**Background**

We make drive components for machine builders, on our own production lines and with our own tooling. Builders of packaging and assembly machines want a compact brushless servo motor for axes that start, stop and reverse all day. It bolts to the machine, drives a belt pulley or coupling directly, and runs from a 460 V drive in a cabinet. We expect to sell 12,000 a year.

**Goals**

- 1.8 kW, 5000 rpm, 4.18 Nm at stall and 11.1 Nm peak.
- Rotor inertia of at most 0.00015 kg m².
- The shaft takes 420 N across the middle of its extension and up to 180 N of thrust either way.
- Bearing life of 20,000 hours at 5000 rpm under 420 N across the shaft and 110 N of pull along it.
- The fitter can have the cables leave toward the machine or away from it, with one stocked motor.
- Works cost of at most €260, tooling included.

**Constraints**

- Mounting: pilot 80 j6, four M6 bolts on a 100 mm circle, shaft end 16 j6 × 40 mm, plain, with an M5 centre thread.
- Wet machines get our 17 × 47 × 7 mm shaft seal, added from the front.
- Motors stand side by side, so the body stays within 100 mm across. Nothing rises more than 95 mm above the shaft axis, or reaches more than 210 mm behind the mounting face, with either cable direction and without cable plugs.
- Mass of at most 5 kg.
- The drive gives 6.1 A continuous and 19 A peak (amplitudes) from a 650 V bus. It reads a single-turn sine/cosine signal of 1024 periods with a data channel, supplies 9 V, and trips when a thermal contact opens.
- Existing cables end in shell 16 bayonet plugs, 4-way for power and 19-way for feedback.
- Air up to 40 °C; IP51 without the shaft seal.

# The design

**What the belt and the drive ask**

At 5000 rpm, 1.8 kW is 3.4 Nm, so stall and peak torque size the magnets and copper. With bearings centred 16 and 130 mm behind the mounting face, 420 N at mid-extension puts 420 × 150/114 = 553 N on the front bearing and 133 N on the rear one. Inertia and bearing life are the tight targets.

**A thin, long rotor**

Torque grows with radius squared times length, inertia with radius to the fourth. With a 40 mm stator bore and 76.2 mm of iron, 11.1 Nm needs 58 kPa of shear in the gap, and stall 22 kPa. A 50 mm bore would need only 49 mm of iron, but magnets and cores would then have 1.56 times the inertia, and the rotor would reach about 0.0002 kg m². The thin rotor comes to about 0.00013.

Eight poles of NdFeB, 3.2 mm thick, sit on sintered steel cores. A 0.3 mm glass wrap holds them and leaves 0.5 mm to the bore. Each 7.1 g magnet pulls outward with 34 N at full speed, about 6 MPa in the wrap.

Twelve teeth and eight poles cog every 15°. Three rows of magnets, 5° apart, cancel the main part. One core with three keyways gives all three positions on one straight key.

**Twelve teeth, wound one at a time**

A one-piece stator sheet would leave slot openings of 2.4 mm for the winding nozzle, and needs a 76 mm square of strip, 5,800 mm². Twelve separate teeth take about 4,400 mm² before bridges and are wound in the open. That saves steel and winding time, so the cost aim decides for them. The price is a ring that must be closed and laser welded.

Each tooth has 212 sheets of 0.35 mm M270-35A, two PPS-GF40 end caps, two aramid paper liners and 52 turns of 0.75 mm wire. Four coils in series make a phase. At 4.3 A rms and about 0.55 ohm hot, each coil loses 10 W, so the motor loses 120 W in copper at stall. A ring-shaped circuit board joins the coils, and heat-conducting epoxy fills the winding heads. Three thermal switches in series, one on a coil of each phase, open at 155 °C.

**Torque and heat through one joint**

The stator is shrunk 0.1 mm into an aluminium housing. Aluminium outgrows steel by about 11.5 millionths per kelvin, so the grip is gone 0.1/(76 × 0.0000115) = 114 K above room temperature. Adhesive in the joint therefore carries the heat and the torque: 11.1 Nm is 292 N at the joint, well under 0.1 MPa. A pin and four resin lugs back it up.

The housing is an extrusion of 6063-T6, closed by two A380 die castings. Die casting it would need draft, about 2.2 mm a side over 126.6 mm at 1°, which in the bore is metal to cut away. In steel the same section would weigh about 1.4 kg more and break the 5 kg limit. Its hollow corners let the M6 bolt heads pass.

Four M3 screws hold the flange to the housing. At 46 mm from the axis, peak torque puts 60 N across each, which friction in the clamped joint carries: 0.15 × 2,000 N of preload is 300 N.

**Which bearing holds the shaft**

The front bearing locates the shaft, so the pulley stays put as the motor warms. The rear 6202 slides in its seat against a wave spring of 110 N, about 90 N warm. An O-ring keeps its outer ring from creeping.

Under 110 N of pull plus 90 N of preload, the front bearing's equivalent load is 0.56 × 553 + 1.95 × 200 = 700 N. A 6203 would last about 9,000 hours. A 6303 with 13.5 kN lasts (13,500/700)³/0.3 = 24,000 hours. Its 47 mm seat also takes the shaft seal, in front of the circlip.

The shaft is 42CrMo4. Bending is worst at the 16.6 mm undercut beside the front bearing: 14.4 Nm, or 32 MPa. Tripled for the notch, that is 96 MPa, against about 300 MPa of endurance.

**An encoder on a shaft that moves**

The encoder is bought with its own bearings, and its hollow shaft is drawn onto a taper. Bolted rigidly to the housing, it would fight every bit of run-out. A flat arm of 0.6 mm spring strip holds its body instead, stiff in twist and soft along the shaft. Slots in the arm give just over 3° each way to set the commutation.

**One hood, two cable directions**

Two swivelling connectors would each need a sealed turning joint. One hood carries both receptacles instead, on a pad with a second set of threads for the hood turned round. Three phase leads and an earth lead rise on one side, five screened pairs on the other. Bows of slack allow the turn.

Sponge gaskets seal cover and hood. Bare metal pads at the screws stop the squeeze at 35% and earth both castings.

**Tools that 12,000 a year pays for**

A flange cut from solid starts as 0.6 kg of aluminium and ends mostly as chips. Die casting with 0.5 mm left on machined faces suits flange, rear housing, cover and hood. The extrusion needs sawing, boring and tapping. Teeth and torque arm are stamped, end caps moulded, liners cut on a steel-rule die. The rotor cores are pressed and sintered, with only the bore ground. Bearings, encoder, receptacles, magnets, seals and screws are bought.

**Building it, and opening it again**

Wound teeth are laid into two half rings, closed on a mandrel and welded. Switches and board go on, the housing is heated to 180 °C and takes the ring, and resin is poured under vacuum. The rear housing follows. The rotor, already carrying the flange, is guided in between centres, because its magnets pull sideways. Then come encoder, wired hood, plugs and cover. With four cover screws out, encoder, earth lug and all three plugs can be reached. The winding cannot be repaired once potted.

**The check**

- *Torque, speed and power within the drive's current and bus:* to be tested. Estimates are 4.3 Nm at 6.1 A, 12 Nm at 19 A, and 550 V at full speed and power.
- *Inertia:* met, about 0.00013 kg m² of 0.00015: magnets and cores 0.00005 each, the rest 0.00003.
- *Shaft loads:* met for strength, with 1,000 N of journal grip against 180 N of thrust. A push beyond the preload moves the shaft back by about 0.15 mm, the price of a simple spring. Builders must still be asked if that will do; if not, the front bearing must become a preloaded pair.
- *Life:* met for fatigue, 24,000 hours at the front bearing against 20,000. Under a constant 180 N of pull it would be about 15,000. Grease life at an estimated 114 °C is to be worked out with the bearing maker and tested.
- *Cable direction:* met for the hood and its threads. The leads keep only an estimated 4 to 9 mm of slack when turned, to be tested.
- *Size:* met. 89.4 mm across (limit 100), 82.4 mm above the axis (95), 175.6 mm behind the face, and 185.8 mm with the hood turned (210).
- *Mass:* met, 4.54 kg of 5 kg.
- *Mounting faces, shaft seal, cable plugs, feedback and thermal contact:* met: 80 j6, four 7 mm holes on 100 mm, 16 j6 × 40 mm with M5; 9.7 mm of depth for the 7 mm seal; shell 16, 4 and 19 ways; 1024 periods and data on 9 V; switches that open.
- *40 °C air:* to be tested. The encoder's room may reach 97 to 109 °C, the weakest point of the layout. The encoder must be ordered with a rating above that, which isn't specified yet.
- *IP51:* to be tested.
- *Cost:* not costed. Separate teeth, the extrusion, the castings and the single core serve it; parts, labour and tooling must be summed against €260 before release.
- *12,000 a year:* not shown. The processes suit it, but line rates for 144,000 coils and 30.5 million tooth sheets are to be worked out and tested.

design.py (build123d, millimetres) builds the pieces and their assembly, and ends with product, the parts list, where each made piece names the folder of its shop programs. Its other words: bodies: what moves as one, the first standing still; joins: how the copies of a body hold; joints: a tree, each at 0 in the pose drawn; flexible: thin and springy; cables: drawn only; order: each copy with the way it comes from, and how far; show: about six seconds of the product at work; stands: false if it is held, hung or bolted down; mounted: what a wall, door or bench holds; in_place: wound, tied or threaded where it sits; carries: the load of its use; yearly: how many are made in a year; spec: the ratings, loads, sizes and flows of such a product; drives: what moves each axis; tools: tool points with their payload. Part 1 of 3:

FILE: design.py
"""Low-inertia brushless servo motor, 100 mm bolt circle: 1.8 kW, 5000 rpm, 4.18 Nm at stall, 11.1 Nm peak.

Pieces that lie round the shaft have their z along it, toward the rear, and their y toward the hood.
"""

from functools import cache
from math import atan2, cos, degrees, hypot, radians, sin, tan

from build123d import *


# Casting and threads
STOCK = 0.5  # on cast faces that are machined
DRAFT_OUT, DRAFT_IN = 1, 2
PITCH = {2.5: 0.45, 3: 0.5, 4: 0.7, 5: 0.8}
CLEARANCE = {2.5: 2.9, 3: 3.4, 4: 4.5}
CAP_HEAD = {3: (5.5, 2.5), 4: (7, 3)}  # ISO 4762: head, key
PAN_HEAD = {2.5: (5, 2.1), 3: (5.6, 2.4), 4: (8, 3.1)}  # ISO 7045: head, height
DRILL_POINT = 140
LEAD_IN = 0.5
ON_BASE = (Align.CENTER, Align.CENTER, Align.MIN)

# Front flange: IEC 60072-1 flange FF100, pilot 80 j6, four holes for M6
FLANGE_W, FLANGE_T, FLANGE_R = 89.4, 9.9, 6.5
AXIS_HEIGHT = FLANGE_W / 2
BOLT_CIRCLE, BOLT_HOLE = 100, 7
PILOT_D, PILOT_H = 80, 2.8
POCKET_R, POCKET_HUB_R, POCKET_STEP_R = 36.5, 26.3, 29
POCKET_STEP, POCKET_FLOOR = 3.5, 10
WEB_W = 10.4
PAD_CIRCLE_R, PAD_ANGLE, PAD_R, EJECTOR_D, EJECTOR_DEPTH = 33.8, 12, 3.8, 5.6, 0.5
NOTCH_R, NOTCH_FLOOR, NOTCH_SLOPE = 4, 5.5, 50
FLANGE_BACK, FLANGE_HUB_R, FLANGE_HUB_END, FLANGE_LIP_D = 13, 27.5, 25, 42
FLANGE_RIBS, FLANGE_RIB_T = 8, 2.5
WEB_CORE_R, WEB_CORE_D, PAD_CORE_R, PAD_CORE_W, WEB_CORE_FLOOR = 32, 7.4, 33.5, 4.4, 0.5
RIM_CORE_R, RIM_CORE_W, RIM_CORE_ARCS, RIM_CORE_DEPTH = 42, 2.4, ((12, 39), (-18, 6)), 7.5
LOBE_CORE, LOBE_CORE_D, DOWEL_LEAD_D = (39.8, 24.7), 4.6, 2.6
SPIGOT_L, SPIGOT_WALL, SPIGOT_PLAY = 6, 3.6, 0.04
CORD, SEAL_GROOVE_AT, SEAL_GROOVE_W, SEAL_GROOVE_DEPTH = 1.5, 1.8, 2.1, 1.15
DOWEL_D, DOWEL_L, DOWEL_DEPTH, DOWEL_SEAT_D, DOWEL_SOCKET_D = 3, 8, 4, 2.98, 3.1  # tight in the housing, free in the castings

# Bearings: bore, outside, width, outside of the inner ring, bore of the outer ring
FRONT_BEARING = (17, 47, 14, 25.6, 38.8)  # 6303; its seat also takes the optional 17 x 47 x 7 shaft seal
REAR_BEARING = (15, 35, 11, 21.4, 29)  # 6202
FRONT_BEARING_AT, FRONT_SEAT_D = 9, 47.02  # the outer ring is bonded in its seat
CLIP_T, CLIP_GROOVE_D, CLIP_GROOVE_W, CLIP_ANGLE = 1.75, 49.5, 1.85, 38  # DIN 472, 47 x 1.75
SHIM_D, SHIM_T = (37, 46.9), 0.3  # DIN 988, chosen in steps of 0.05 to leave the outer ring no end play
CLIP_AT = FRONT_BEARING_AT - SHIM_T - CLIP_T  # the seal stops here, with its lip on the shaft's land
SPRING_TURNS, SPRING_T, SPRING_H = 2, 0.45, 2.5  # it preloads the bearings with 110 N; the front one takes the thrust both ways
CREEP_GROOVE_DEPTH = 1.2  # an O-ring in the rear seat lets the outer ring slide, and keeps it from creeping round

# Stator housing
HOUSING_END, HOUSING_HALF = 136.5, 43.7
HOUSING_L = HOUSING_END - FLANGE_T
RIB_IN, RIB_OUT, HOLLOW = 19, 28.6, 34.4  # the hollow clears the head of an M6 cap screw
FLAT_HALF, FLUTE_AT, FLUTE_DEPTH = 10.8, 16.3, 2.1
TIE_OUT, TIE_ALONG = 40, 23.3
FRONT_TIES = [(TIE_ALONG, TIE_OUT), (-TIE_OUT, TIE_ALONG), (-TIE_ALONG, -TIE_OUT), (TIE_OUT, -TIE_ALONG)]
REAR_TIES = [(TIE_OUT, TIE_ALONG), (-TIE_OUT, TIE_ALONG), (-TIE_ALONG, -TIE_OUT), (TIE_ALONG, -TIE_OUT)]
FRONT_DOWEL, REAR_DOWEL = (-24.8, TIE_OUT), (31, 27)
FRONT_SCREW, REAR_SCREW, TIE_THREAD = (3, 16), (4, 14), 13
FRONT_REGISTER, REAR_REGISTER, REGISTER_L, EXTRUDED_BORE = 80, 75, 7, 73.6
# The welded ring of teeth is shrunk in on a film of heat-conducting adhesive. The grip centres it and fades toward 130 C;
SHRINK_FIT = 0.1
STATOR_KEY_AT, STATOR_KEY_R, STATOR_KEY_L = 39, 36.8, 6  # a pin in the underside runs in a tooth's groove and clocks the stator
SCALLOP_R, SCALLOP_D, SCALLOP_END = 36.3, 6, 32  # four notches in the bore, where lugs of the potting key the stator

# Stator: 12 teeth of 52 turns, four in series a phase, in star
# With the magnets at 120 C it gives 4.3 Nm at 6.1 A and 12 Nm at 19 A; cold, it asks 550 V between lines at 5000 rpm and 1.8 kW.
TEETH, FIRST_TOOTH = 12, 90
TOOTH_PITCH = 360 / TEETH
STACK_AT, STACK_L, LAMINATIONS, LAMINATION_T = 35, 76.2, 212, 0.35
STACK_END, LAMINATION_PITCH = STACK_AT + STACK_L, STACK_L / LAMINATIONS  # sheet and bonding varnish
STATOR_D, STATOR_BORE = 76, 40
TOOTH_W, YOKE_AT, SHOE_AT, SHOE_ANGLE, SHOE_T = 5.4, 33, 21.6, 11.5, 0.9
LOCK_AT, LOCK_R, LOCK_PLAY, WELD_NOTCH = 36, 0.9, 0.03, 0.5
BACK_GROOVE_AT, BACK_GROOVE_W = 36.6, 3.1
PEG_AT, PEG_HOLE, PEG_D, PEG_L = 34.2, 2, 1.94, 2.5
CAP_T, CAP_WALL_T, CAP_WALLS_H, CAP_H, CAP_BACK, CAP_EDGE_R = 3, 1.2, (6.5, 8.5), 12.5, (36.4, 5.5), 1
PAPER_T, LINER_FLAP, SLOT_PLAY = 0.25, 3, 0.25  # the play is left between a separator and the next tooth's liner
LINER_L = STACK_L + 2 * CAP_T  # unbroken, and 3 past the iron at each end
POST_R, POST_H, STANDOFF_AT, STANDOFF_R = 1.4, CAP_WALLS_H[1], 34.4, 1.3
PIN_CIRCLE_R, PIN_ANGLE, PIN_D, PIN_FIT, PIN_FOOT, PIN_L, PIN_COLLAR, PIN_POINT = 34.7, 6.5, 1.05, 0.01, 4.5, 11, (1.8, 0.3), 1
WIRE_D, WRAP_TURNS, COIL_END_ROOM = 0.83, 2, 0.15  # over the enamel; the slot has room for 59 turns
SEPARATOR_R, SEPARATOR_L = (22.5, 33.8), 90
BOARD_T, BOARD_R, BOARD_PIN_HOLE, BOARD_TAIL_HOLE = 1.6, (23, 37.1), 1.4, 1.5
BOARD_KEY_NOTCH, BOARD_LEAD_NOTCH = (39.1, 3), (23.5, 2)  # centre's radius, radius; the key pin passes the first in one position only
BOARD_AT = STACK_END + CAP_H
SWITCH_D, SWITCH_H, SWITCH_ANGLES = 8, 3.8, (180, 150, 120)  # one on a coil of each phase, clear of the winding socket's tails
POTTING_AT, POTTING_END, POTTING_STEP_R = 25.8, 128, 22.3

# The stator's sockets stand out of the potting and through the rear housing's wall: angle, radius, width, thickness, start
WINDING_SOCKET, SWITCH_SOCKET = (75, 28.2, 17, 7, BOARD_AT + BOARD_T), (135, 28, 7.5, 6, 131.5)
INNER_SOCKET_END, INNER_SOCKET_WALL, INNER_SOCKET_PLAY, PLUG_IN, PLUG_OUT, LATCH_W = 144, 1, 0.6, 8, 7, 3
PLUG_NOSE, PLUG_END = INNER_SOCKET_END - PLUG_IN, INNER_SOCKET_END + PLUG_OUT
PHASE_WAYS, SWITCH_WAYS = (-5, 0, 5), (-1.25, 1.25)  # clockwise along the socket: U, V, W; the two ends of the row of switches
PHASE_PIN_D, SWITCH_PIN_D, TAIL_L, PIN_IN = 1.2, 0.7, 2.6, 6
TURRET, TURRET_R, TURRET_END = (9.6, 11), 27.6, 134  # the resin that holds the switches' socket
LEAD_D, SWITCH_LEAD_D, PAIR_D, SIGNAL_D, PAIR_TAIL = 2, 1.1, 1.8, 0.7, 4

# Rotor: 8 poles in three rows, 5 degrees apart
POLES, ROWS = 8, 3
ROW_L = STACK_L / ROWS
CORE_D, CORE_BORE, CORE_RIB_W, CORE_RIB_H, CORE_PLAY = 32, 20, 1.6, 1, 0.03  # keyed and bonded to the shaft
KEYWAYS = (130, 0, 230)
KEY_W, KEY_L, KEY_SEAT, KEY_RISE = 4, 45, 2.5, 1.8  # DIN 6885
MAGNET_T, MAGNET_ARC, WRAP_T = 3.2, 38, 0.3

# Shaft: IEC 60072-1 end 16 j6 x 40, plain, with a 60 degree centre tapped M5
SHAFT_D, SHAFT_L, SHAFT_THREAD, CENTRE_D = 16, 40, 12.5, 7
SEAL_LAND_D, SEAL_LAND_L, JOURNAL_FIT = 16.9, 8.5, 0.011  # journals m5: 0.007 tight at the least, which holds 1000 N along the shaft
COLLAR_D, REAR_COLLAR_D, NECK_D, REAR_CENTRE_D = 23, 19, 13, 5.5
RELIEF_W, RELIEF_DEPTH = 1.5, 0.2
TAPER_AT, TAPER_L, TAPER_D, TAPER_THREAD = 145.5, 10, (12, 10), 10.5

# Rear housing, from its joint face
REAR_L, EAR_T, EAR_TOP, EAR_BLEND = 34.5, 3, 29.3, 3.5
PAD_TOP, PAD_HALF, SHOULDER, SIDE_LOW = 47.5, 35, 19.2, (-27.5, -23.3)
REAR_LEAN, BELLY, BELLY_HALF = 0.4, -34.3, 17
REAR_WALL, REAR_FLOOR, ROOM_DRAFT = 3.2, 4, 1.2
REAR_HUB_R, REAR_HUB_L, REAR_LIP_D, REAR_SEAT_D = 21.3, 12, 22, 35.02  # the bearing slides in its seat
REAR_BEARING_AT = HOUSING_END - REAR_HUB_L
SPRING_SEAT = REAR_BEARING[2] + SPRING_H - REAR_HUB_L
CORNER_CORE, CORNER_CORE_D, CORNER_CORE_L = (38.8, -21.5), 4.8, 19
WINDOW_W, WINDOW_L, WINDOW_FLOOR, PAD_LEAD = 59, 15.4, 31, (2.4, 6)
BOSS_R, BOSS_TOP, BOSS_FACE_D, BOSS_RIB, BOSS_THREAD, DOWEL_BOSS_TOP, COLUMN_R = 3.1, 8.5, 8, (10, 2.5), 6.3, 7, 3.1
EARTH_AT, EARTH_TOP, EARTH_BOSS_R, EARTH_LEAD, EARTH_THREAD = (24, 26.5), 13.5, 4, (3, 8), 8.3  # its top is masked from the paint
LUG_T, LUG_L, LUG_BARREL_D, LUG_ANGLE = 0.8, 10, 3.4, -75
WASHER_D, WASHER_T = (4.3, 8), 0.5  # DIN 6798 A, drawn flat
COVER_T, COVER_EDGE_R, COVER_THREAD = 1.5, 0.6, 7
COVER_LIP_T, COVER_LIP_H, COVER_LIP_PLAY = 2, 4.5, 0.4
# Cover and hood are screwed down metal to metal on bare pads, which earth them and stop the sponge gaskets at 35% of squeeze.
GASKET_T, GASKET_GAP, STOP_R, GASKET_HOLE, GASKET_EYE = 1, 0.65, 2.5, 5.2, 5.7
COVER_SCREWS = [(29.1, 37.5), (-29.1, 37.5), (-37.6, -17.6), (37.6, -17.6)]

# Encoder and torque arm
ENCODER_D, ENCODER_L, ENCODER_AT, ENCODER_HUB_D, ENCODER_SCREW_AT, ENCODER_FOOT_R = 50, 20, 147, 16, 162.5, 2.5
PLUG_W, PLUG_T, PLUG_H, PLUG_FIT, PLUG_R, PLUG_AT, PLUG_ANGLE = 18, 4.5, 8, 0.06, 19, 158, 120
ARM_T, ARM_RING, ARM_STRUT_W, ARM_KNEE, ARM_LINK_W, ARM_FILLET = 0.6, (8.8, 16), 7.5, (28.5, 19.5), (3, 2.4), 0.6
ARM_EYE_X, ARM_EYE_R, ARM_PAD_Y, ARM_PAD, ARM_SLOT_L = -6, 3, -9, (11, 7.6), 7
ARM_AT = HOUSING_END + BOSS_TOP

# Hood: x from its front face to the rear, z up from its foot
HOOD_AT, HOOD_L, HOOD_H, HOOD_FOOT = 137, 34, 34.2, 3
HOOD_BASE = PAD_TOP + GASKET_GAP
HOOD_CREASE, HOOD_TAIL_HALF, HOOD_TAIL_H, HOOD_R, HOOD_BLEND = 13, 22.5, 23, 4.3, 1.3
HOOD_WALL, HOOD_FRONT_WALL, HOOD_COLUMN_R = 2.2, 6.5, 3.9  # the front wall keeps the receptacles' threads blind
HOOD_SCREW_IN, HOOD_SCREW_HALF, HOOD_SINK_D, HOOD_SINK = 4.7, 30.2, 6.6, 2.5
HOOD_SCREWS = [(HOOD_SCREW_IN, 0), (REAR_L - HOOD_SCREW_IN, HOOD_SCREW_HALF), (REAR_L - HOOD_SCREW_IN, -HOOD_SCREW_HALF)]  # from the joint face
LONG_THREAD, SHORT_THREAD, SOCKET_THREAD = 8.6, 5.4, 4

# Receptacles: shell size 16 bayonet (barrel 25.4, screws on 24.6, rear body 24.1, cut-out 24.6), from the back of the flange
SOCKET_HALF, SOCKET_UP, SOCKET_HOLE = 17.8, 66, 24.6
SOCKET_W, SOCKET_T, SOCKET_SCREWS, SOCKET_GASKET_T, SOCKET_GASKET_GAP = 32, 2, 24.6, 1, 0.8
SOCKET_AT = HOOD_AT - SOCKET_GASKET_GAP
SOCKETS = (SOCKET_HALF, -SOCKET_HALF)  # power, feedback
BARREL_D, BARREL_BORE, BARREL_L, BARREL_BLEND = 25.4, 21.8, 12.5, 1.3
SOCKET_TAIL_D, SOCKET_TAIL_L = 24.1, 10
POWER_PITCH, POWER_PIN_D, POWER_PIN_TIP, SIGNAL_PIN_D, SIGNAL_PIN_TIP = 8.4, 2.4, 13, 1.6, 11
SIGNAL_RINGS, CONTACT_SHANK, CONTACT_FIT = (7.4, 3.9), 0.8, 0.03

# Labels
LABEL_T, WARNING_SIDE, WARNING_AT = 0.15, 30, 43
BARCODE_ARC, BARCODE_AT, BARCODE_W = 40, -0.8, 9
RATING_LABEL = (50, 25)


def polar(r, angle):
    return r * cos(radians(angle)), r * sin(radians(angle))


def lean(depth, angle):
    return depth * tan(radians(angle))


def both_sides(half):
    """The corners of the right half, and their mirror images."""
    return [*half, *((-x, *rest) for x, *rest in reversed(half))]


def outline(corners, plane=Plane.XY):
    """A sketch through corners (x, y) or (x, y, radius)."""
    area = sum(a[0] * b[1] - b[0] * a[1] for a, b in zip(corners, [*corners[1:], corners[0]]))
    with BuildSketch(plane) as sketch:
        Polygon(*(c[:2] for c in (corners if area > 0 else corners[::-1])), align=None)
        for radius in {c[2] for c in corners if c[2:]}:
            spots = [Vector(c[:2]) for c in corners if c[2:] == (radius,)]
            fillet([v for v in sketch.vertices() if any((Vector(v) - spot).length < 1e-4 for spot in spots)], radius)
    return sketch.sketch


def half_section(corners):
    """A sketch of (radius, z) to revolve about z."""
    return outline(corners, Plane.XZ)


def drill_tip(d):
    return d / 2 / tan(radians(DRILL_POINT / 2))


def drill_depth(d, thread):
    """Full diameter under a blind thread."""
    return thread + 2 * PITCH[d]


@cache
def tapped_hole(d, thread):
    """A blind thread from z = 0 down, with its core hole."""
    core, depth = d - PITCH[d], drill_depth(d, thread)
    with BuildPart() as hole:
        revolve(half_section([(0, 0), (d / 2, 0), (d / 2, -thread), (core / 2, -thread), (core / 2, -depth), (0, -depth - drill_tip(core))]), Axis.Z)
    return hole.part


@cache
def dowel_seat():
    """Reamed in a deeper pilot hole."""
    r, pilot = DOWEL_SEAT_D / 2, DOWEL_D / 2 - 0.1
    with BuildPart() as hole:
        revolve(half_section([(0, 0), (r, 0), (r, -DOWEL_DEPTH - 0.3), (pilot, -DOWEL_DEPTH - 0.3), (pilot, -DOWEL_DEPTH - 1), (0, -DOWEL_DEPTH - 1 - drill_tip(2 * pilot))]), Axis.Z)
    return hole.part


@cache
def dowel_socket():
    r, depth = DOWEL_SOCKET_D / 2, DOWEL_DEPTH + 1
    with BuildPart() as hole:
        revolve(half_section([(0, 0), (r, 0), (r, -depth), (0, -depth - drill_tip(2 * r))]), Axis.Z)
    return hole.part


def spigot(register, face, way):
    """Half section of a spigot with its O-ring groove, from the joint face to the tip; way is +1 toward the rear."""
    r, root = (register - SPIGOT_PLAY) / 2, register / 2 - SEAL_GROOVE_DEPTH
    steps = [(r, 0), (r, SEAL_GROOVE_AT), (root, SEAL_GROOVE_AT), (root, SEAL_GROOVE_AT + SEAL_GROOVE_W), (r, SEAL_GROOVE_AT + SEAL_GROOVE_W), (r, SPIGOT_L - LEAD_IN), (r - LEAD_IN, SPIGOT_L)]
    return [(x, face + way * z) for x, z in steps]


# ---------------------------------------------------------------- front flange
def pocket_sketch(depth):
    """The kidney pocket on +x, at a depth under the pilot's face."""
    shrink = lean(depth, DRAFT_IN)
    with BuildSketch(Plane.XY.offset(depth - PILOT_H)) as pocket:
        Circle(POCKET_R - shrink)
        Circle(POCKET_HUB_R + shrink, mode=Mode.SUBTRACT)
        with Locations(((WEB_W / 2 + shrink) / sin(radians(45)), 0)):
            Polygon((0, 0), (PILOT_D, -PILOT_D), (PILOT_D, PILOT_D), align=None, mode=Mode.INTERSECT)
        with Locations(polar(PAD_CIRCLE_R, 45 - PAD_ANGLE), polar(PAD_CIRCLE_R, PAD_ANGLE - 45)):
            Circle(PAD_R + shrink, mode=Mode.SUBTRACT)
        fillet(pocket.vertices().filter_by(lambda v: Vector(v.X, v.Y).length > POCKET_R - 1), 0.8)
    return pocket.sketch


@cache
def flange_pocket():
    deep, step = POCKET_FLOOR + PILOT_H, POCKET_STEP + PILOT_H
    with BuildPart() as pocket:
        loft([pocket_sketch(-STOCK), pocket_sketch(deep)], ruled=True)
        revolve(half_section([(0, POCKET_STEP), (POCKET_STEP_R, POCKET_STEP), (POCKET_STEP_R + lean(deep - step, DRAFT_IN), POCKET_FLOOR), (0, POCKET_FLOOR)]), Axis.Z, mode=Mode.SUBTRACT)
        with Locations(*((*polar(POCKET_STEP_R, side * (45 - PAD_ANGLE)), POCKET_STEP) for side in (1, -1))):
            Cone(3, 3 + lean(deep - step, DRAFT_IN), deep - step, align=ON_BASE, mode=Mode.SUBTRACT)
    return pocket.part


@cache
def flange_notch():
    """The notch for the upper screw: a straight flank toward the corner, a sloping one toward the middle."""
    top, foot = AXIS_HEIGHT + 2, TIE_OUT - NOTCH_R
    heel = TIE_ALONG - lean(NOTCH_R, NOTCH_SLOPE / 2)
    corners = [(TIE_ALONG + NOTCH_R, top), (heel - lean(top - foot, 90 - NOTCH_SLOPE), top), (heel, foot, NOTCH_R - 0.1), (TIE_ALONG + NOTCH_R, foot, NOTCH_R - 0.1)]
    with BuildPart() as notch:
        extrude(outline(corners, Plane.XY.offset(NOTCH_FLOOR)), NOTCH_FLOOR + STOCK, dir=(0, 0, -1), taper=-DRAFT_IN)
    return notch.part


@cache
def flange_cores():
    """Cores from behind: in the webs between the pockets, and in the plate's corners where the housing closes them."""
    back, parting = FLANGE_BACK + 2, FLANGE_T + STOCK
    lobes = [Vector(LOBE_CORE).rotate(Axis.Z, angle) for angle in (0, 180, 270)]
    with BuildPart() as cores:
        with BuildSketch(Plane.XY.offset(back)):
            with PolarLocations(WEB_CORE_R, 4, 45):
                Circle(WEB_CORE_D / 2)
        extrude(amount=WEB_CORE_FLOOR - back, taper=DRAFT_IN)
        with BuildSketch(Plane.XY.offset(back)):
            with PolarLocations(0, 4, 45):
                SlotArc(CenterArc((0, 0), PAD_CORE_R, -PAD_ANGLE, 2 * PAD_ANGLE), PAD_CORE_W)
        extrude(amount=WEB_CORE_FLOOR - back, taper=DRAFT_IN)
        with BuildSketch(Plane.XY.offset(parting)):
            with PolarLocations(0, 4):
                for arc in RIM_CORE_ARCS:
                    SlotArc(CenterArc((0, 0), RIM_CORE_R, *arc), RIM_CORE_W)
        extrude(amount=-RIM_CORE_DEPTH, taper=DRAFT_IN)
        with BuildSketch(Plane.XY.offset(parting)):
            with Locations(*lobes):
                Circle(LOBE_CORE_D / 2)
        extrude(amount=-RIM_CORE_DEPTH, taper=DRAFT_IN)
        with BuildSketch(Plane.XY.offset(parting)):
            with Locations(FRONT_DOWEL):
                Circle(DOWEL_LEAD_D / 2)
        extrude(amount=-DOWEL_DEPTH - 1, taper=DRAFT_IN)
    return cores.part


@cache
def flange_casting():
    seat, lip = FRONT_BEARING[1] / 2 - STOCK, FLANGE_LIP_D / 2 - STOCK
    nose, parting, rim, hub = -PILOT_H - STOCK, FLANGE_T + STOCK, FLANGE_T + SPIGOT_L, FLANGE_HUB_END
    shoulder, rim_r = FRONT_BEARING_AT + FRONT_BEARING[2] - STOCK, FRONT_REGISTER / 2 + STOCK
    hollow_r = FRONT_REGISTER / 2 - SPIGOT_WALL
    with BuildPart() as casting:
        with BuildSketch(Plane.XY.offset(parting)):
            RectangleRounded(FLANGE_W, FLANGE_W, FLANGE_R)
        extrude(amount=-parting - STOCK, taper=DRAFT_OUT)
        revolve(half_section([(0, nose), (PILOT_D / 2 + STOCK, nose), (PILOT_D / 2 + STOCK + 0.1, -STOCK), (rim_r + 0.1, parting), (rim_r - 0.1, rim), (hollow_r, rim),
                              (hollow_r - 0.2, FLANGE_BACK, 1), (FLANGE_HUB_R + 0.4, FLANGE_BACK, 1.5), (FLANGE_HUB_R, hub, 1), (0, hub)]), Axis.Z)
        with BuildSketch(Plane.XY.offset(FLANGE_BACK - STOCK)):
            with PolarLocations((FLANGE_HUB_R + hollow_r) / 2, FLANGE_RIBS, 180 / FLANGE_RIBS):
                Rectangle(hollow_r - FLANGE_HUB_R + 2, FLANGE_RIB_T)
        extrude(amount=rim - FLANGE_BACK, taper=2 * DRAFT_IN)
        revolve(half_section([(0, nose), (seat + 0.25, nose), (seat - 0.25, shoulder), (lip, shoulder), (lip + 0.15, hub), (0, hub)]), Axis.Z, mode=Mode.SUBTRACT)
        with PolarLocations(0, 4):
            add(flange_pocket(), mode=Mode.SUBTRACT)
            add(flange_notch(), mode=Mode.SUBTRACT)
        add(flange_cores(), mode=Mode.SUBTRACT)
        # the mounting holes are cast small; each pad takes an ejector pin
        with Locations((0, 0, -STOCK)):
            with PolarLocations(BOLT_CIRCLE / 2, 4, 45):
                Cone(BOLT_HOLE / 2 - 0.25, BOLT_HOLE / 2 - 0.25 - lean(FLANGE_T, DRAFT_IN), parting + STOCK, align=ON_BASE, mode=Mode.SUBTRACT)
        with Locations((0, 0, nose)):
            with PolarLocations(PAD_CIRCLE_R, 4, 45 - PAD_ANGLE):
                Cylinder(EJECTOR_D / 2, 2 * (STOCK + EJECTOR_DEPTH), mode=Mode.SUBTRACT)
            with PolarLocations(PAD_CIRCLE_R, 4, 45 + PAD_ANGLE):
                Cylinder(EJECTOR_D / 2, 2 * (STOCK + EJECTOR_DEPTH), mode=Mode.SUBTRACT)
    return casting.part


def make_front_flange():
    far, seat, groove = FLANGE_W, FRONT_SEAT_D / 2, CLIP_GROOVE_D / 2
    shoulder, clip = FRONT_BEARING_AT + FRONT_BEARING[2], CLIP_AT + CLIP_GROOVE_W
    with BuildPart() as flange:
        add(flange_casting())
        # mounting face, pilot, bearing seat and circlip groove
        revolve(half_section([(far, 0), (PILOT_D / 2, 0), (PILOT_D / 2, LEAD_IN - PILOT_H), (PILOT_D / 2 - LEAD_IN, -PILOT_H), (seat + LEAD_IN, -PILOT_H), (seat, LEAD_IN - PILOT_H),
                              (seat, CLIP_AT), (groove, CLIP_AT), (groove, clip), (seat, clip), (seat, shoulder), (FLANGE_LIP_D / 2, shoulder),
                              (FLANGE_LIP_D / 2, far), (0, far), (0, -far), (far, -far)]), Axis.Z, mode=Mode.SUBTRACT)
        # joint face and spigot
        rim = spigot(FRONT_REGISTER, FLANGE_T, 1)
        revolve(half_section([(far, FLANGE_T), *rim, (rim[-1][0], far), (far, far)]), Axis.Z, mode=Mode.SUBTRACT)
        with PolarLocations(BOLT_CIRCLE / 2, 4, 45):
            Hole(BOLT_HOLE / 2)
        with Locations(*FRONT_TIES):
            Hole(CLEARANCE[FRONT_SCREW[0]] / 2)
        with Locations((*FRONT_DOWEL, FLANGE_T)):
            add(dowel_socket(), mode=Mode.SUBTRACT)
    return flange.part


# ---------------------------------------------------------------- stator housing
def housing_corners():
    """The extruded section: a flat top, hollow corners for the mounting bolts, and two fluted ribs on each other side."""
    rib = [(HOUSING_HALF, FLAT_HALF, 3), (HOUSING_HALF - FLUTE_DEPTH, FLUTE_AT, 1), (HOUSING_HALF, RIB_IN, 1), (HOUSING_HALF, RIB_OUT, 1), (HOLLOW, RIB_OUT, 4)]
    below = [*((y, -x, r) for x, y, r in rib), *((x, -y, r) for x, y, r in reversed(rib))]  # the underside's flutes
    return both_sides([*below, *rib, (RIB_OUT, HOLLOW, 4), (RIB_OUT, HOUSING_HALF, 2)])


def housing_bore():
    """Half section of the bore, from the front: register, stator seat, shoulder, rear register."""
    front, seat, rear, shoulder = FRONT_REGISTER / 2, (STATOR_D - SHRINK_FIT) / 2, REAR_REGISTER / 2, STACK_END - FLANGE_T
    return [(front + LEAD_IN, 0), (front, 2 * LEAD_IN), (front, REGISTER_L), (seat + LEAD_IN, REGISTER_L), (seat, REGISTER_L + 2 * LEAD_IN), (seat, shoulder),
            (rear, shoulder), (rear, HOUSING_L - 2 * LEAD_IN), (rear + LEAD_IN, HOUSING_L)]


def housing_relief():
    """(radius, start, end) of the groove that lets the stator's edge reach its shoulder."""
    return STATOR_D / 2 + RELIEF_DEPTH, STACK_END - FLANGE_T - RELIEF_W, STACK_END - FLANGE_T


def make_stator_housing():
    root, start, end = housing_relief()
    with BuildPart() as housing:
        extrude(outline(housing_corners()), HOUSING_L)
        revolve(half_section([(0, 0), *housing_bore(), (0, HOUSING_L)]), Axis.Z, mode=Mode.SUBTRACT)
        revolve(half_section([(0, start), (root, start), (root, end), (0, end)]), Axis.Z, mode=Mode.SUBTRACT)
        with PolarLocations(SCALLOP_R, 4, 45):
            Cylinder(SCALLOP_D / 2, SCALLOP_END - FLANGE_T, align=ON_BASE, mode=Mode.SUBTRACT)
        with Locations(*(Location((x, y, 0), (180, 0, 0)) for x, y in FRONT_TIES)):
            add(tapped_hole(FRONT_SCREW[0], TIE_THREAD), mode=Mode.SUBTRACT)
        with Locations(*((x, y, HOUSING_L) for x, y in REAR_TIES)):
            add(tapped_hole(REAR_SCREW[0], TIE_THREAD), mode=Mode.SUBTRACT)
        with Locations(Location((*FRONT_DOWEL, 0), (180, 0, 0)), (*REAR_DOWEL, HOUSING_L)):
            add(dowel_seat(), mode=Mode.SUBTRACT)
        with BuildSketch(Plane.XZ):
            with Locations((0, STATOR_KEY_AT - FLANGE_T)):
                Circle(DOWEL_SEAT_D / 2)
        extrude(amount=HOUSING_HALF, mode=Mode.SUBTRACT)
    return housing.part


# ---------------------------------------------------------------- rear housing
def rear_corners(top, inset, low):
    half = HOUSING_HALF - inset
    return both_sides([(BELLY_HALF, BELLY + inset, 6), (half, low, 2), (half, SHOULDER - inset, 2), (PAD_HALF + REAR_LEAN / 2 - inset, SHOULDER - inset, 4), (PAD_HALF + REAR_LEAN / 2 - inset, top, 1)])


def cover_corners():
    return rear_corners(PAD_TOP, REAR_LEAN, SIDE_LOW[1])


def room_corners(column, inset=0):
    """The encoder room at the rear face, with columns for the screws of cover and hood."""
    wall, column, nose = REAR_WALL + inset, column + inset, BOSS_R + inset
    side, upper, ceiling = HOUSING_HALF - REAR_LEAN - wall, PAD_HALF - REAR_LEAN / 2 - wall, PAD_TOP - wall
    (ux, uy), (lx, ly) = COVER_SCREWS[0], COVER_SCREWS[-1]
    shoulder, keel = SHOULDER - REAR_LEAN - wall, PAD_TOP - LONG_THREAD - 3 - inset
    return both_sides([(BELLY_HALF - 0.5, BELLY + REAR_LEAN + wall, 6), (lx - column, SIDE_LOW[1] - 0.5 + 0.7 * inset, 2), (lx - column, ly + column, 2.5), (side, ly + column, 1.5), (side, shoulder, 2), (upper, shoulder, 6),
                       (upper, uy - column, 1.5), (ux - column, uy - column, 2.5), (ux - column, ceiling, 1.5), (nose, ceiling, 1.5), (nose, keel, 2.5)])


@cache
def rear_window():
    """The opening to the hood, and leads for the corner screws that thin the pad's corners; a slide draws them."""
    with BuildPart() as window:
        with BuildSketch(Plane((0, PAD_TOP + 2 * STOCK, REAR_L / 2), (1, 0, 0), (0, -1, 0))):
            RectangleRounded(WINDOW_W, WINDOW_L, 3)
        extrude(amount=PAD_TOP + 2 * STOCK - WINDOW_FLOOR, taper=DRAFT_IN)
        with BuildSketch(*(Plane((x, PAD_TOP + 2 * STOCK, z), (1, 0, 0), (0, -1, 0)) for z, x, _ in pad_holes() if x)):
            Circle(PAD_LEAD[0] / 2)
        extrude(amount=PAD_LEAD[1], taper=DRAFT_IN)
    return window.part


@cache
def flute_ends():
    """The housing's side flutes run out in the rear housing."""
    edge = HOUSING_HALF + FLUTE_DEPTH / 4
    with BuildPart() as ends:
        flute = outline([(edge, FLAT_HALF - 1.4), (HOUSING_HALF - FLUTE_DEPTH, FLUTE_AT, 1), (edge, RIB_IN + 0.6)], Plane.XY.offset(-STOCK))
        extrude(flute, EAR_T + 2, dir=(FLUTE_DEPTH, 0, EAR_T + STOCK))
        mirror(about=Plane.XZ)
        mirror(about=Plane.YZ)
    return ends.part


def corner_cores():
    """Blind cores in the thick lower corners; the housing's ribs close them."""
    with BuildPart() as cores:
        with Locations((CORNER_CORE[0], CORNER_CORE[1], -STOCK), (-CORNER_CORE[0], CORNER_CORE[1], -STOCK)):
            Cone(CORNER_CORE_D / 2, CORNER_CORE_D / 2 - lean(CORNER_CORE_L, DRAFT_IN), CORNER_CORE_L, align=ON_BASE)
    return cores.part


def socket_place(socket, z=0):
    """On one of the stator's sockets, with x pointing away from the shaft."""
    angle, r, *_ = socket
    return Location((*polar(r, angle), z), (0, 0, angle))


def arm_pad_places():
    return [(side * ARM_KNEE[0], side * ARM_PAD_Y) for side in (1, -1)]


def creep_groove():
    """(radius, start, end) of the O-ring's groove in the bearing seat."""
    middle = REAR_BEARING[2] / 2 - REAR_HUB_L
    return REAR_BEARING[1] / 2 + CREEP_GROOVE_DEPTH, middle - SEAL_GROOVE_W / 2, middle + SEAL_GROOVE_W / 2


@cache
def rear_casting():
    """As the two halves of the die form it, without what the slide draws."""
    parting, end, seat = -STOCK, REAR_L + STOCK, REAR_BEARING[1] / 2 - STOCK
    rim_r, hollow_r, lip = REAR_REGISTER / 2 + STOCK, REAR_REGISTER / 2 - SPIGOT_WALL, REAR_LIP_D / 2
    plate = both_sides([(RIB_OUT, -HOUSING_HALF, 1), (RIB_OUT, -HOLLOW, 4), (HOLLOW, -RIB_OUT, 4), (HOUSING_HALF + 0.1, -RIB_OUT, 1), (HOUSING_HALF + 0.1, EAR_TOP, 1),
                        (PAD_HALF, EAR_TOP, EAR_BLEND), (PAD_HALF, EAR_TOP + 2 * EAR_BLEND)])
    with BuildPart() as casting:
        loft([outline(rear_corners(PAD_TOP + STOCK + REAR_LEAN, 0, SIDE_LOW[0]), Plane.XY.offset(parting)),
              outline(rear_corners(PAD_TOP + STOCK, REAR_LEAN, SIDE_LOW[1]), Plane.XY.offset(end))], ruled=True)
        extrude(outline(plate, Plane.XY.offset(EAR_T)), -EAR_T - STOCK, taper=-DRAFT_OUT / 2)
        extrude(outline(room_corners(COLUMN_R), Plane.XY.offset(end)), REAR_FLOOR - end, taper=ROOM_DRAFT, mode=Mode.SUBTRACT)
        add(flute_ends(), mode=Mode.SUBTRACT)
        # openings for the stator's sockets
        for socket in (WINDING_SOCKET, SWITCH_SOCKET):
            with BuildSketch(Plane(socket_place(socket, parting))):
                RectangleRounded(socket[3] + 2 * INNER_SOCKET_PLAY, socket[2] + 2 * INNER_SOCKET_PLAY, 1.5)
            extrude(amount=REAR_FLOOR + 2 * STOCK, taper=-DRAFT_IN, mode=Mode.SUBTRACT)
        # bosses for the torque arm and the earth lug, each tied to the wall
        with BuildSketch(Plane.XY.offset(BOSS_TOP + STOCK)):
            with Locations(*arm_pad_places()):
                Circle(BOSS_R)
        extrude(amount=REAR_FLOOR - 2 * STOCK - BOSS_TOP, taper=-DRAFT_IN)
        with BuildSketch(Plane.XY.offset(EARTH_TOP)):
            with Locations(EARTH_AT):
                Circle(EARTH_BOSS_R)
        extrude(amount=REAR_FLOOR - STOCK - EARTH_TOP, taper=-DRAFT_IN)
        with BuildSketch(Plane.XY.offset(BOSS_TOP - 1)):
            with PolarLocations(0, 2):
                with Locations((ARM_KNEE[0] + 7, ARM_PAD_Y)):
                    Rectangle(*BOSS_RIB)
        extrude(amount=REAR_FLOOR + STOCK - BOSS_TOP, taper=-DRAFT_IN)
        with BuildSketch(Plane.XY.offset(EARTH_TOP - 1)):
            with Locations((EARTH_AT[0] + 4, EARTH_AT[1])):
                Rectangle(*BOSS_RIB)
        extrude(amount=REAR_FLOOR + STOCK - EARTH_TOP, taper=-DRAFT_IN)
        with BuildSketch(Plane.XY.offset(EARTH_TOP)):
            with Locations(EARTH_AT):
                Circle(EARTH_LEAD[0] / 2)
        extrude(amount=-EARTH_LEAD[1], taper=DRAFT_IN, mode=Mode.SUBTRACT)
        # a low boss keeps the dowel's socket blind
        with BuildSketch(Plane.XY.offset(DOWEL_BOSS_TOP)):
            with Locations(REAR_DOWEL):
                Circle(BOSS_R)
        extrude(amount=REAR_FLOOR - STOCK - DOWEL_BOSS_TOP, taper=-DRAFT_IN)
        add(corner_cores(), mode=Mode.SUBTRACT)
        # spigot and bearing hub
        revolve(half_section([(rim_r + 0.1, parting), (rim_r - 0.1, -SPIGOT_L), (hollow_r, -SPIGOT_L), (hollow_r - 0.2, parting)]), Axis.Z)
        revolve(half_section([(0, parting), (REAR_HUB_R + 0.4, parting), (REAR_HUB_R, -REAR_HUB_L - STOCK), (0, -REAR_HUB_L - STOCK)]), Axis.Z)
        revolve(half_section([(0, -REAR_HUB_L - STOCK), (seat + 0.2, -REAR_HUB_L - STOCK), (seat - 0.2, SPRING_SEAT - STOCK), (lip, SPRING_SEAT - STOCK), (lip + 0.15, REAR_FLOOR), (0, REAR_FLOOR)]), Axis.Z, mode=Mode.SUBTRACT)
    return casting.part


def pad_holes():
    """(z, x, thread) on the hood's pad: three for the hood facing the shaft, three for it turned round."""
    return [(z, x, SHORT_THREAD if x else LONG_THREAD) for along, x in HOOD_SCREWS for z in (along, REAR_L - along)]


def make_rear_housing():
    far, seat = FLANGE_W, REAR_SEAT_D / 2
    with BuildPart() as housing:
        add(rear_casting())
        add(rear_window(), mode=Mode.SUBTRACT)
        # joint face, spigot and bearing seat
        rim = spigot(REAR_REGISTER, 0, -1)
        revolve(half_section([(far, 0), *rim, (rim[-1][0], -REAR_HUB_L), (seat + LEAD_IN, -REAR_HUB_L), (seat, LEAD_IN - REAR_HUB_L), (seat, SPRING_SEAT), (0, SPRING_SEAT), (0, -far), (far, -far)]), Axis.Z, mode=Mode.SUBTRACT)
        root, start, end = creep_groove()
        revolve(half_section([(0, start), (root, start), (root, end), (0, end)]), Axis.Z, mode=Mode.SUBTRACT)
        # faces for cover, hood and torque arm
        split(bisect_by=Plane.XY.offset(REAR_L), keep=Keep.BOTTOM)
        split(bisect_by=Plane.ZX.offset(PAD_TOP), keep=Keep.BOTTOM)
        with Locations(*((x, y, EAR_T) for x, y in REAR_TIES)):
            Hole(CLEARANCE[REAR_SCREW[0]] / 2, EAR_T + 0.1)
        with Locations(*((x, y, BOSS_TOP) for x, y in arm_pad_places())):
            Cylinder(BOSS_FACE_D / 2, 2 * STOCK, align=ON_BASE, mode=Mode.SUBTRACT)
            add(tapped_hole(3, BOSS_THREAD), mode=Mode.SUBTRACT)
        with Locations(*((x, y, REAR_L) for x, y in COVER_SCREWS)):
            add(tapped_hole(3, COVER_THREAD), mode=Mode.SUBTRACT)
        with Locations((*EARTH_AT, EARTH_TOP)):
            add(tapped_hole(4, EARTH_THREAD), mode=Mode.SUBTRACT)
        with Locations(Location((*REAR_DOWEL, 0), (180, 0, 0))):
            add(dowel_socket(), mode=Mode.SUBTRACT)
        for z, x, thread in pad_holes():
            with Locations(Location((x, PAD_TOP, z), (-90, 0, 0))):
                add(tapped_hole(3, thread), mode=Mode.SUBTRACT)
    return housing.part


@cache
def make_rear_cover():
    """A lip inside the gasket locates the cover, and stiffens it between its screws; a pad at each screw bears on the housing."""
    with BuildPart() as cover:
        extrude(outline(room_corners(GASKET_EYE, COVER_LIP_PLAY)), COVER_LIP_H, dir=(0, 0, -1), taper=DRAFT_IN)
        extrude(outline(room_corners(GASKET_EYE, COVER_LIP_PLAY + COVER_LIP_T)), COVER_LIP_H, dir=(0, 0, -1), taper=-1.5 * DRAFT_IN, mode=Mode.SUBTRACT)
        extrude(outline(cover_corners()), COVER_T)
        fillet(cover.edges().group_by(Axis.Z)[-1], COVER_EDGE_R)
        with BuildSketch():
            with Locations(*COVER_SCREWS):
                Circle(STOP_R)
        extrude(amount=-GASKET_GAP)
        with Locations(*COVER_SCREWS):
            Hole(CLEARANCE[3] / 2)
    return cover.part


def make_cover_gasket():
    with BuildPart() as gasket:
        extrude(outline(cover_corners()), GASKET_T)
        extrude(outline(room_corners(GASKET_EYE)), GASKET_T, mode=Mode.SUBTRACT)
        with Locations(*COVER_SCREWS):
            Hole(GASKET_HOLE / 2)
    return gasket.part


# ---------------------------------------------------------------- hood
def hood_section(x, wall):
    """Across the hood at x: full size up to the crease, then narrower and lower toward the tail."""
    share = max(x - HOOD_CREASE, 0) / (HOOD_L - HOOD_CREASE)
    inset = wall * (1.17 if share else 1)
    half, high = PAD_HALF + share * (HOOD_TAIL_HALF - PAD_HALF) - inset, HOOD_H + share * (HOOD_TAIL_H - HOOD_H) - inset
    return outline(both_sides([(half + lean(STOCK, DRAFT_OUT), -STOCK), (half - lean(high, DRAFT_OUT), high, HOOD_R - wall)]), Plane.YZ.offset(x))


def hood_body(wall, front, front_draft):
    tail = HOOD_L - wall
    with BuildPart() as body:
        loft([hood_section(x, wall) for x in (0, HOOD_CREASE - wall / 4, HOOD_L + 1)], ruled=True)
        extrude(outline([(front, -STOCK), (tail, -STOCK), (tail - lean(HOOD_H + 1, DRAFT_OUT), HOOD_H + 1), (front + lean(HOOD_H + 1, front_draft), HOOD_H + 1)], Plane.XZ), HOUSING_HALF, both=True, mode=Mode.INTERSECT)
    return body.part


@cache
def hood_room():
    column = HOOD_SCREW_IN + HOUSING_END - HOOD_AT
    with BuildPart() as room:
        add(hood_body(HOOD_WALL, HOOD_FRONT_WALL, DRAFT_OUT))
        with Locations((column, 0, -STOCK)):
            Cone(HOOD_COLUMN_R, HOOD_COLUMN_R + lean(HOOD_H, ROOM_DRAFT), HOOD_H, align=ON_BASE, mode=Mode.SUBTRACT)
    return room.part


def socket_places():
    return [Plane((0, y, SOCKET_UP - HOOD_BASE), (0, 1, 0), (1, 0, 0)) for y in SOCKETS]


def hood_blend():
    """The blend from the foot up to one slanting wall of the tail."""
    slant = degrees(atan2(HOOD_TAIL_HALF - PAD_HALF, HOOD_L - HOOD_CREASE))
    start = Plane((HOOD_CREASE, PAD_HALF - lean(HOOD_FOOT + HOOD_BLEND, DRAFT_OUT) - 0.05, HOOD_FOOT - 0.05), (*polar(1, slant + 90), 0), (*polar(1, slant), 0))
    with BuildPart() as blend:
        with BuildSketch(start):
            Rectangle(HOOD_BLEND, HOOD_BLEND, align=Align.MIN)
            with Locations((HOOD_BLEND, HOOD_BLEND)):
                Circle(HOOD_BLEND, mode=Mode.SUBTRACT)
        extrude(amount=hypot(HOOD_TAIL_HALF - PAD_HALF, HOOD_L - HOOD_CREASE) - 1.5)
        split(bisect_by=Plane.XZ.offset(0.15 - PAD_HALF))
    return blend.part


@cache
def hood_outside():
    with BuildPart() as outside:
        add(hood_body(0, 0, 0))
        fillet(outside.faces().sort_by(Axis.X)[-1].edges().filter_by(lambda e: e.center().Z > 0), 2)
        half, tail = PAD_HALF - 0.03, HOOD_L + 0.03
        extrude(outline([(HOOD_CREASE - 1, -half), (tail, -half, 1), (tail, half, 1), (HOOD_CREASE - 1, half)], Plane.XY.offset(-STOCK)), HOOD_FOOT + STOCK, taper=DRAFT_OUT)
        add(hood_blend())
        mirror(hood_blend(), Plane.XZ)
        split(bisect_by=Plane.XY)
    return outside.part


def socket_holes():
    with BuildPart() as holes:
        with BuildSketch(*socket_places()):
            Circle(SOCKET_HOLE / 2 + lean(HOOD_FRONT_WALL + 1, DRAFT_IN))
        extrude(amount=HOOD_FRONT_WALL + 1, taper=DRAFT_IN)
    return holes.part


def hood_stops(r, reach):
    """Round each of the hood's screws, and out by reach toward the nearest edges; from the joint face."""
    front, *corners = HOOD_SCREWS
    with BuildSketch() as stops:
        with Locations((front[0] + (r - reach) / 2, 0)):
            RectangleRounded(r + reach, 2 * r, r - 0.1)
        for x, y in corners:
            with Locations((x + (reach - r) / 2, y + (reach - r) / 2 * y / abs(y))):
                RectangleRounded(r + reach, r + reach, r - 0.1)
    return stops.sketch


@cache
def hood_casting():
    with BuildPart() as casting:
        add(hood_outside())
        add(hood_room(), mode=Mode.SUBTRACT)
        add(socket_holes(), mode=Mode.SUBTRACT)
        extrude(Pos(HOUSING_END - HOOD_AT, 0) * hood_stops(STOP_R, HOOD_SCREW_IN - 0.7), -GASKET_GAP)
    return casting.part


def hood_holes():
    return [(along + HOUSING_END - HOOD_AT, y) for along, y in HOOD_SCREWS]


def make_hood():
    with BuildPart() as hood:
        add(hood_casting())
        with Locations((*hood_holes()[0], HOOD_H)):
            CounterBoreHole(CLEARANCE[3] / 2, HOOD_SINK_D / 2, HOOD_SINK)
        with Locations(*hood_holes()[1:]):
            Hole(CLEARANCE[3] / 2)
        with Locations(*(place.reverse() for place in socket_places())):
            with GridLocations(SOCKET_SCREWS, SOCKET_SCREWS, 2, 2):
                add(tapped_hole(3, SOCKET_THREAD), mode=Mode.SUBTRACT)
    return hood.part


def make_hood_gasket():
    with BuildPart() as gasket:
        with BuildSketch():
            with Locations((REAR_L / 2, 0)):
                RectangleRounded(REAR_L, 2 * PAD_HALF, 1)
                RectangleRounded(WINDOW_L, WINDOW_W, 3, mode=Mode.SUBTRACT)
            with Locations((HOOD_SCREW_IN + GASKET_EYE / 2, 0)):
                RectangleRounded(GASKET_EYE, 2 * GASKET_EYE, 2)
            add(hood_stops(GASKET_HOLE / 2, 2 * HOOD_SCREW_IN), mode=Mode.SUBTRACT)
        extrude(amount=GASKET_T)
    return gasket.part


# ---------------------------------------------------------------- stator
def lamination_sketch():
    """One tooth on +x, with a rib on one edge of its yoke and a groove in the other, and a notch that sinks the seam's weld."""
    half, back = TOOTH_PITCH / 2, STATOR_D / 2
    corner = half - degrees(WELD_NOTCH / back)
    with BuildSketch() as sketch:
        with BuildLine():
            side = [polar(STATOR_BORE / 2, SHOE_ANGLE), polar(STATOR_BORE / 2 + SHOE_T, SHOE_ANGLE), (SHOE_AT, TOOTH_W / 2), (YOKE_AT, TOOTH_W / 2), (YOKE_AT, lean(YOKE_AT, half)),
                    polar(back - WELD_NOTCH, half), polar(back, corner)]
            mirror(Polyline(*side), Plane.XZ)
            CenterArc((0, 0), STATOR_BORE / 2, -SHOE_ANGLE, 2 * SHOE_ANGLE)
            CenterArc((0, 0), back, -corner, 2 * corner)
        make_face()
        with Locations(polar(LOCK_AT, half)):
            Circle(LOCK_R)
        with Locations(polar(LOCK_AT, -half)):
            Circle(LOCK_R + LOCK_PLAY, mode=Mode.SUBTRACT)
        with Locations((BACK_GROOVE_AT, 0)):
            Rectangle(back, BACK_GROOVE_W, align=(Align.MIN, Align.CENTER), mode=Mode.SUBTRACT)
        with Locations((PEG_AT, 0)):
            Circle(PEG_HOLE / 2, mode=Mode.SUBTRACT)
    return sketch.sketch


def make_stator_lamination():
    with BuildPart() as lamination:
        extrude(lamination_sketch(), LAMINATION_T)
    return lamination.part


def slot_edge(x, inset=0):
    """Half the width that a lined tooth may take at x."""
    return lean(x, TOOTH_PITCH / 2) - ((PAPER_T + SLOT_PLAY) / 2 + inset) / cos(radians(TOOTH_PITCH / 2))


def liner_corners(inset):
    inner, outer, side, r = SHOE_AT + inset, YOKE_AT - inset, TOOTH_W / 2 + inset, 2 * PAPER_T - inset
    return [(inner, side, r), (outer, side, r), (outer, slot_edge(outer, inset), r), (inner, slot_edge(inner, inset), r)]


@cache
def make_slot_liner():
    """One sheet over shoe, flank and yoke; its two flaps are folded over the wound coil."""
    middle, slope = (SHOE_AT + YOKE_AT) / 2, TOOTH_PITCH / 2
    with BuildPart() as liner:
        with BuildSketch():
            add(outline(liner_corners(0)))
            add(outline(liner_corners(PAPER_T)), mode=Mode.SUBTRACT)
            with Locations((middle, slot_edge(middle))):
                Rectangle((YOKE_AT - SHOE_AT) / cos(radians(slope)) - 2 * LINER_FLAP, 4 * PAPER_T, rotation=slope, mode=Mode.SUBTRACT)
        extrude(amount=LINER_L)
    return liner.part

def pin_places():
    return [polar(PIN_CIRCLE_R, a) for a in (-PIN_ANGLE, PIN_ANGLE)]


def cap_walls():
    """(middle, width, height) of the walls that hold the coil's head."""
    return [(x + CAP_WALL_T / 2, 2 * slot_edge(x), high) for x, high in zip((SHOE_AT - CAP_WALL_T, YOKE_AT), CAP_WALLS_H)]


def cap_corners():
    """The cap's plate: over shoe, tooth and yoke, flush with the slot so that the liners lap it."""
    short, long = (wide / 2 for _, wide, _ in cap_walls())
    half = [(SHOE_AT - CAP_WALL_T, short), (SHOE_AT, short), (SHOE_AT, TOOTH_W / 2), (YOKE_AT, TOOTH_W / 2), (YOKE_AT, long), (YOKE_AT + CAP_WALL_T, long), CAP_BACK]
    return [*half, *((x, -y) for x, y in reversed(half))]


@cache
def make_insulator():
    """An end cap, pegged to the tooth. The pins stand above its walls, so that the winding nozzle goes all round them."""
    with BuildPart() as insulator:
        extrude(outline(cap_corners()), CAP_T)
        for middle, wide, high in cap_walls():
            with BuildSketch(Plane.XY.offset(CAP_T)):
                with Locations((middle, 0)):
                    Rectangle(CAP_WALL_T, wide)
            extrude(amount=high - CAP_T, taper=DRAFT_OUT / 2)
        # the wire bends over the neck's rounded edges
        with BuildSketch(Plane.YZ.offset(SHOE_AT)):
            with Locations((0, CAP_T)):
                Rectangle(TOOTH_W, 2 * CAP_EDGE_R)
            with Locations((0, 0)):
                RectangleRounded(TOOTH_W, 2 * CAP_T, CAP_EDGE_R, mode=Mode.SUBTRACT)
            Rectangle(2 * TOOTH_W, 2 * CAP_T, mode=Mode.INTERSECT)
        extrude(amount=YOKE_AT - SHOE_AT, mode=Mode.SUBTRACT)
        with BuildSketch(Plane.XY.offset(CAP_T)):
            with Locations(*pin_places()):
                Circle(POST_R)
        extrude(amount=POST_H - CAP_T, taper=DRAFT_OUT / 2)
        with BuildSketch(Plane.XY.offset(CAP_T)):
            with Locations((STANDOFF_AT, 0)):
                Circle(STANDOFF_R)
        extrude(amount=CAP_H - CAP_T, taper=DRAFT_OUT)
        with Locations((PEG_AT, 0, 0)):
            Cylinder(PEG_D / 2, PEG_L, align=(Align.CENTER, Align.CENTER, Align.MAX))
        chamfer(insulator.edges().group_by(Axis.Z)[0], 0.3)
        with Locations(*((x, y, POST_H) for x, y in pin_places())):
            Hole((PIN_D - PIN_FIT) / 2, POST_H - PIN_FOOT)
    return insulator.part


def coil_build(x):
    """The depth of the winding at x."""
    return slot_edge(x, PAPER_T) - TOOTH_W / 2 - PAPER_T


@cache
def coil_ends():
    """Each end of the wire rises over the cap's wall and takes two turns round its pin; from the end of the stack."""
    low, root = POST_H + PIN_COLLAR[1], YOKE_AT - 2 * WIRE_D
    with BuildPart() as ends:
        for x, y in pin_places():
            lead = [(root, CAP_T + coil_build(root) - 1), (root + WIRE_D, CAP_T + coil_build(root) - 1), (root + WIRE_D, low), (x, low), (x, low + WIRE_D), (root, low + WIRE_D)]
            extrude(outline(lead, Plane.XZ.offset(-y)), WIRE_D / 2, both=True)
        with Locations(*((x, y, low) for x, y in pin_places())):
            Cylinder(PIN_D / 2 + WIRE_D, WRAP_TURNS * WIRE_D, align=ON_BASE)
            Cylinder(PIN_D / 2, WRAP_TURNS * WIRE_D, align=ON_BASE, mode=Mode.SUBTRACT)
    return ends.part


@cache
def make_coil():
    """52 turns in six layers that step out with the slot, drawn as their envelope."""
    wide, room = TOOTH_W + 2 * PAPER_T, PAPER_T + COIL_END_ROOM
    with BuildPart() as coil:
        for x in (SHOE_AT + room, YOKE_AT - room):
            with BuildSketch(Plane((x, 0, STACK_L / 2), (0, 1, 0), (1, 0, 0))):
                RectangleRounded(wide + 2 * coil_build(x), LINER_L + 2 * coil_build(x), coil_build(x))
        loft(ruled=True)
        with Locations((YOKE_AT, 0, STACK_L / 2)):
            Box(YOKE_AT, wide, LINER_L, mode=Mode.SUBTRACT)
        with Locations((0, 0, STACK_L)):
            add(coil_ends())
    return coil.part


@cache
def make_terminal_pin():
    r = PIN_D / 2
    with BuildPart() as pin:
        revolve(half_section([(0, 0), (r - 0.2, 0), (r, 0.4), (r, PIN_L - PIN_POINT), (0.15, PIN_L), (0, PIN_L)]), Axis.Z)
        with Locations((0, 0, POST_H - PIN_FOOT)):
            Cylinder(PIN_COLLAR[0] / 2, PIN_COLLAR[1], align=ON_BASE)
    return pin.part


@cache
def make_phase_separator():
    with BuildPart() as separator:
        with BuildSketch():
            RectangleRounded(SEPARATOR_L, SEPARATOR_R[1] - SEPARATOR_R[0], 0.5)
        extrude(amount=PAPER_T)
    return separator.part


def tooth_angles():
    return [FIRST_TOOTH - k * TOOTH_PITCH for k in range(TEETH)]


def across(socket, offset):
    """A point on a socket's middle line, clockwise from its centre."""
    angle, r, *_ = socket
    return tuple(a + b for a, b in zip(polar(r, angle), polar(offset, angle - 90)))


def phase_places():
    return [across(WINDING_SOCKET, way) for way in PHASE_WAYS]


@cache
def make_connection_board():
    with BuildPart() as board:
        with BuildSketch():
            Circle(BOARD_R[1])
            Circle(BOARD_R[0], mode=Mode.SUBTRACT)
            for side in (-PIN_ANGLE, PIN_ANGLE):
                with PolarLocations(PIN_CIRCLE_R, TEETH, FIRST_TOOTH + side):
                    Circle(BOARD_PIN_HOLE / 2, mode=Mode.SUBTRACT)
            with Locations(*phase_places()):
                Circle(BOARD_TAIL_HOLE / 2, mode=Mode.SUBTRACT)
            for (centre, r), angle in ((BOARD_KEY_NOTCH, -90), (BOARD_LEAD_NOTCH, SWITCH_SOCKET[0])):
                with Locations(polar(centre, angle)):
                    Circle(r, mode=Mode.SUBTRACT)
        extrude(amount=BOARD_T)
    return board.part


@cache
def make_thermal_switch():
    with BuildPart() as switch:
        Cylinder(SWITCH_D / 2, SWITCH_H, align=ON_BASE)
        fillet(switch.edges().filter_by(GeomType.CIRCLE), 0.4)
    return switch.part


def plug_outside(socket, fit=0):
    """From its nose; the rib on its outer side is its key and carries its latch."""
    wide, thick = (size - 2 * INNER_SOCKET_WALL for size in socket[2:4])
    with BuildPart() as plug:
        Box(thick, wide - fit, PLUG_IN + PLUG_OUT, align=ON_BASE)
        with Locations((thick / 2, 0, 0)):
            Box(INNER_SOCKET_WALL, LATCH_W, PLUG_IN + PLUG_OUT, align=ON_BASE)
        with Locations((thick / 2 + INNER_SOCKET_WALL, 0, PLUG_IN + 1)):
            Box(INNER_SOCKET_WALL, LATCH_W, PLUG_OUT - 1, align=ON_BASE)
    return plug.part


def make_inner_plug(socket, ways, pin_d):
    with BuildPart() as plug:
        add(plug_outside(socket))
        with Locations(*((0, -way) for way in ways)):
            Hole(pin_d)
    return plug.part


def make_inner_socket(socket, ways, pin_d):
    _, _, wide, thick, start = socket
    with BuildPart() as body:
        with BuildSketch():
            RectangleRounded(thick, wide, 1)
        extrude(amount=INNER_SOCKET_END - start)
        chamfer(body.edges().group_by(Axis.Z)[-1], 0.3)
        with Locations((0, 0, PLUG_NOSE - start)):
            add(plug_outside(socket, PLUG_FIT), mode=Mode.SUBTRACT)
        with Locations(*((0, -way) for way in ways)):
            Hole(pin_d / 2)
    return body.part


def make_inner_pin(pin_d, start):
    with BuildPart() as pin:
        Cylinder(pin_d / 2, PLUG_NOSE + PIN_IN - start, align=ON_BASE)
        chamfer(pin.edges().filter_by(GeomType.CIRCLE), pin_d / 4)
    return pin.part


def make_inner_contact(pin_d):
    """A plug's crimp contact, drawn as a plain sleeve."""
    with BuildPart() as contact:
        Cylinder(pin_d, PLUG_IN + PLUG_OUT, align=ON_BASE)
        Cylinder(pin_d / 2, PIN_IN + 1, align=ON_BASE, mode=Mode.SUBTRACT)
    return contact.part


COIL_MIDDLE = (SHOE_AT + YOKE_AT) / 2
INSULATOR_PLACES = [Pos(0, 0, STACK_AT) * Rot(180, 0, 0), Pos(0, 0, STACK_END)]
LINER_PLACES = [Pos(0, 0, STACK_AT - CAP_T), Pos(0, 0, STACK_END + CAP_T) * Rot(180, 0, 0)]
PIN_PLACES = [Pos(x, y, STACK_END + PIN_FOOT) for x, y in pin_places()]
SEPARATOR_PLACE = Rot(0, 0, TOOTH_PITCH / 2) * Plane((sum(SEPARATOR_R) / 2, -(PAPER_T + SLOT_PLAY) / 2, STACK_AT + STACK_L / 2), (0, 0, 1), (0, 1, 0)).location
SWITCH_PLACES = [Rot(0, 0, angle) * Pos(COIL_MIDDLE, 0, STACK_END + CAP_T + coil_build(COIL_MIDDLE)) * Rot(0, -TOOTH_PITCH / 2, 0) for angle in SWITCH_ANGLES]


def potted_head(outer, high):
    """The resin over one winding head, from the end of the stack; the slots and the fine gaps between the coils that it also fills are left out."""
    bore, skin, (middle, wide, wall_h) = STATOR_BORE / 2, SHOE_AT - CAP_WALL_T - 0.1, cap_walls()[0]
    with BuildPart() as head:
        revolve(half_section([(bore, 0), (skin, 0), (skin, CAP_T + coil_build(skin)), (YOKE_AT, CAP_T + coil_build(YOKE_AT)), (YOKE_AT, POST_H), (BOARD_R[1], POST_H), (BOARD_R[1], 0),
                              (outer, 0), (outer, high), (bore, high)]), Axis.Z)
        with PolarLocations(middle, TEETH, FIRST_TOOTH):
            Box(CAP_WALL_T, wide, wall_h, align=ON_BASE, mode=Mode.SUBTRACT)
        with PolarLocations(STANDOFF_AT, TEETH, FIRST_TOOTH):
            Cylinder(STANDOFF_R, CAP_H, align=ON_BASE, mode=Mode.SUBTRACT)
        with PolarLocations(sum(SEPARATOR_R) / 2, TEETH, FIRST_TOOTH + TOOTH_PITCH / 2):
            Box(SEPARATOR_R[1] - SEPARATOR_R[0], PAPER_T + SLOT_PLAY, (SEPARATOR_L - STACK_L) / 2, align=ON_BASE, mode=Mode.SUBTRACT)
    return head.part
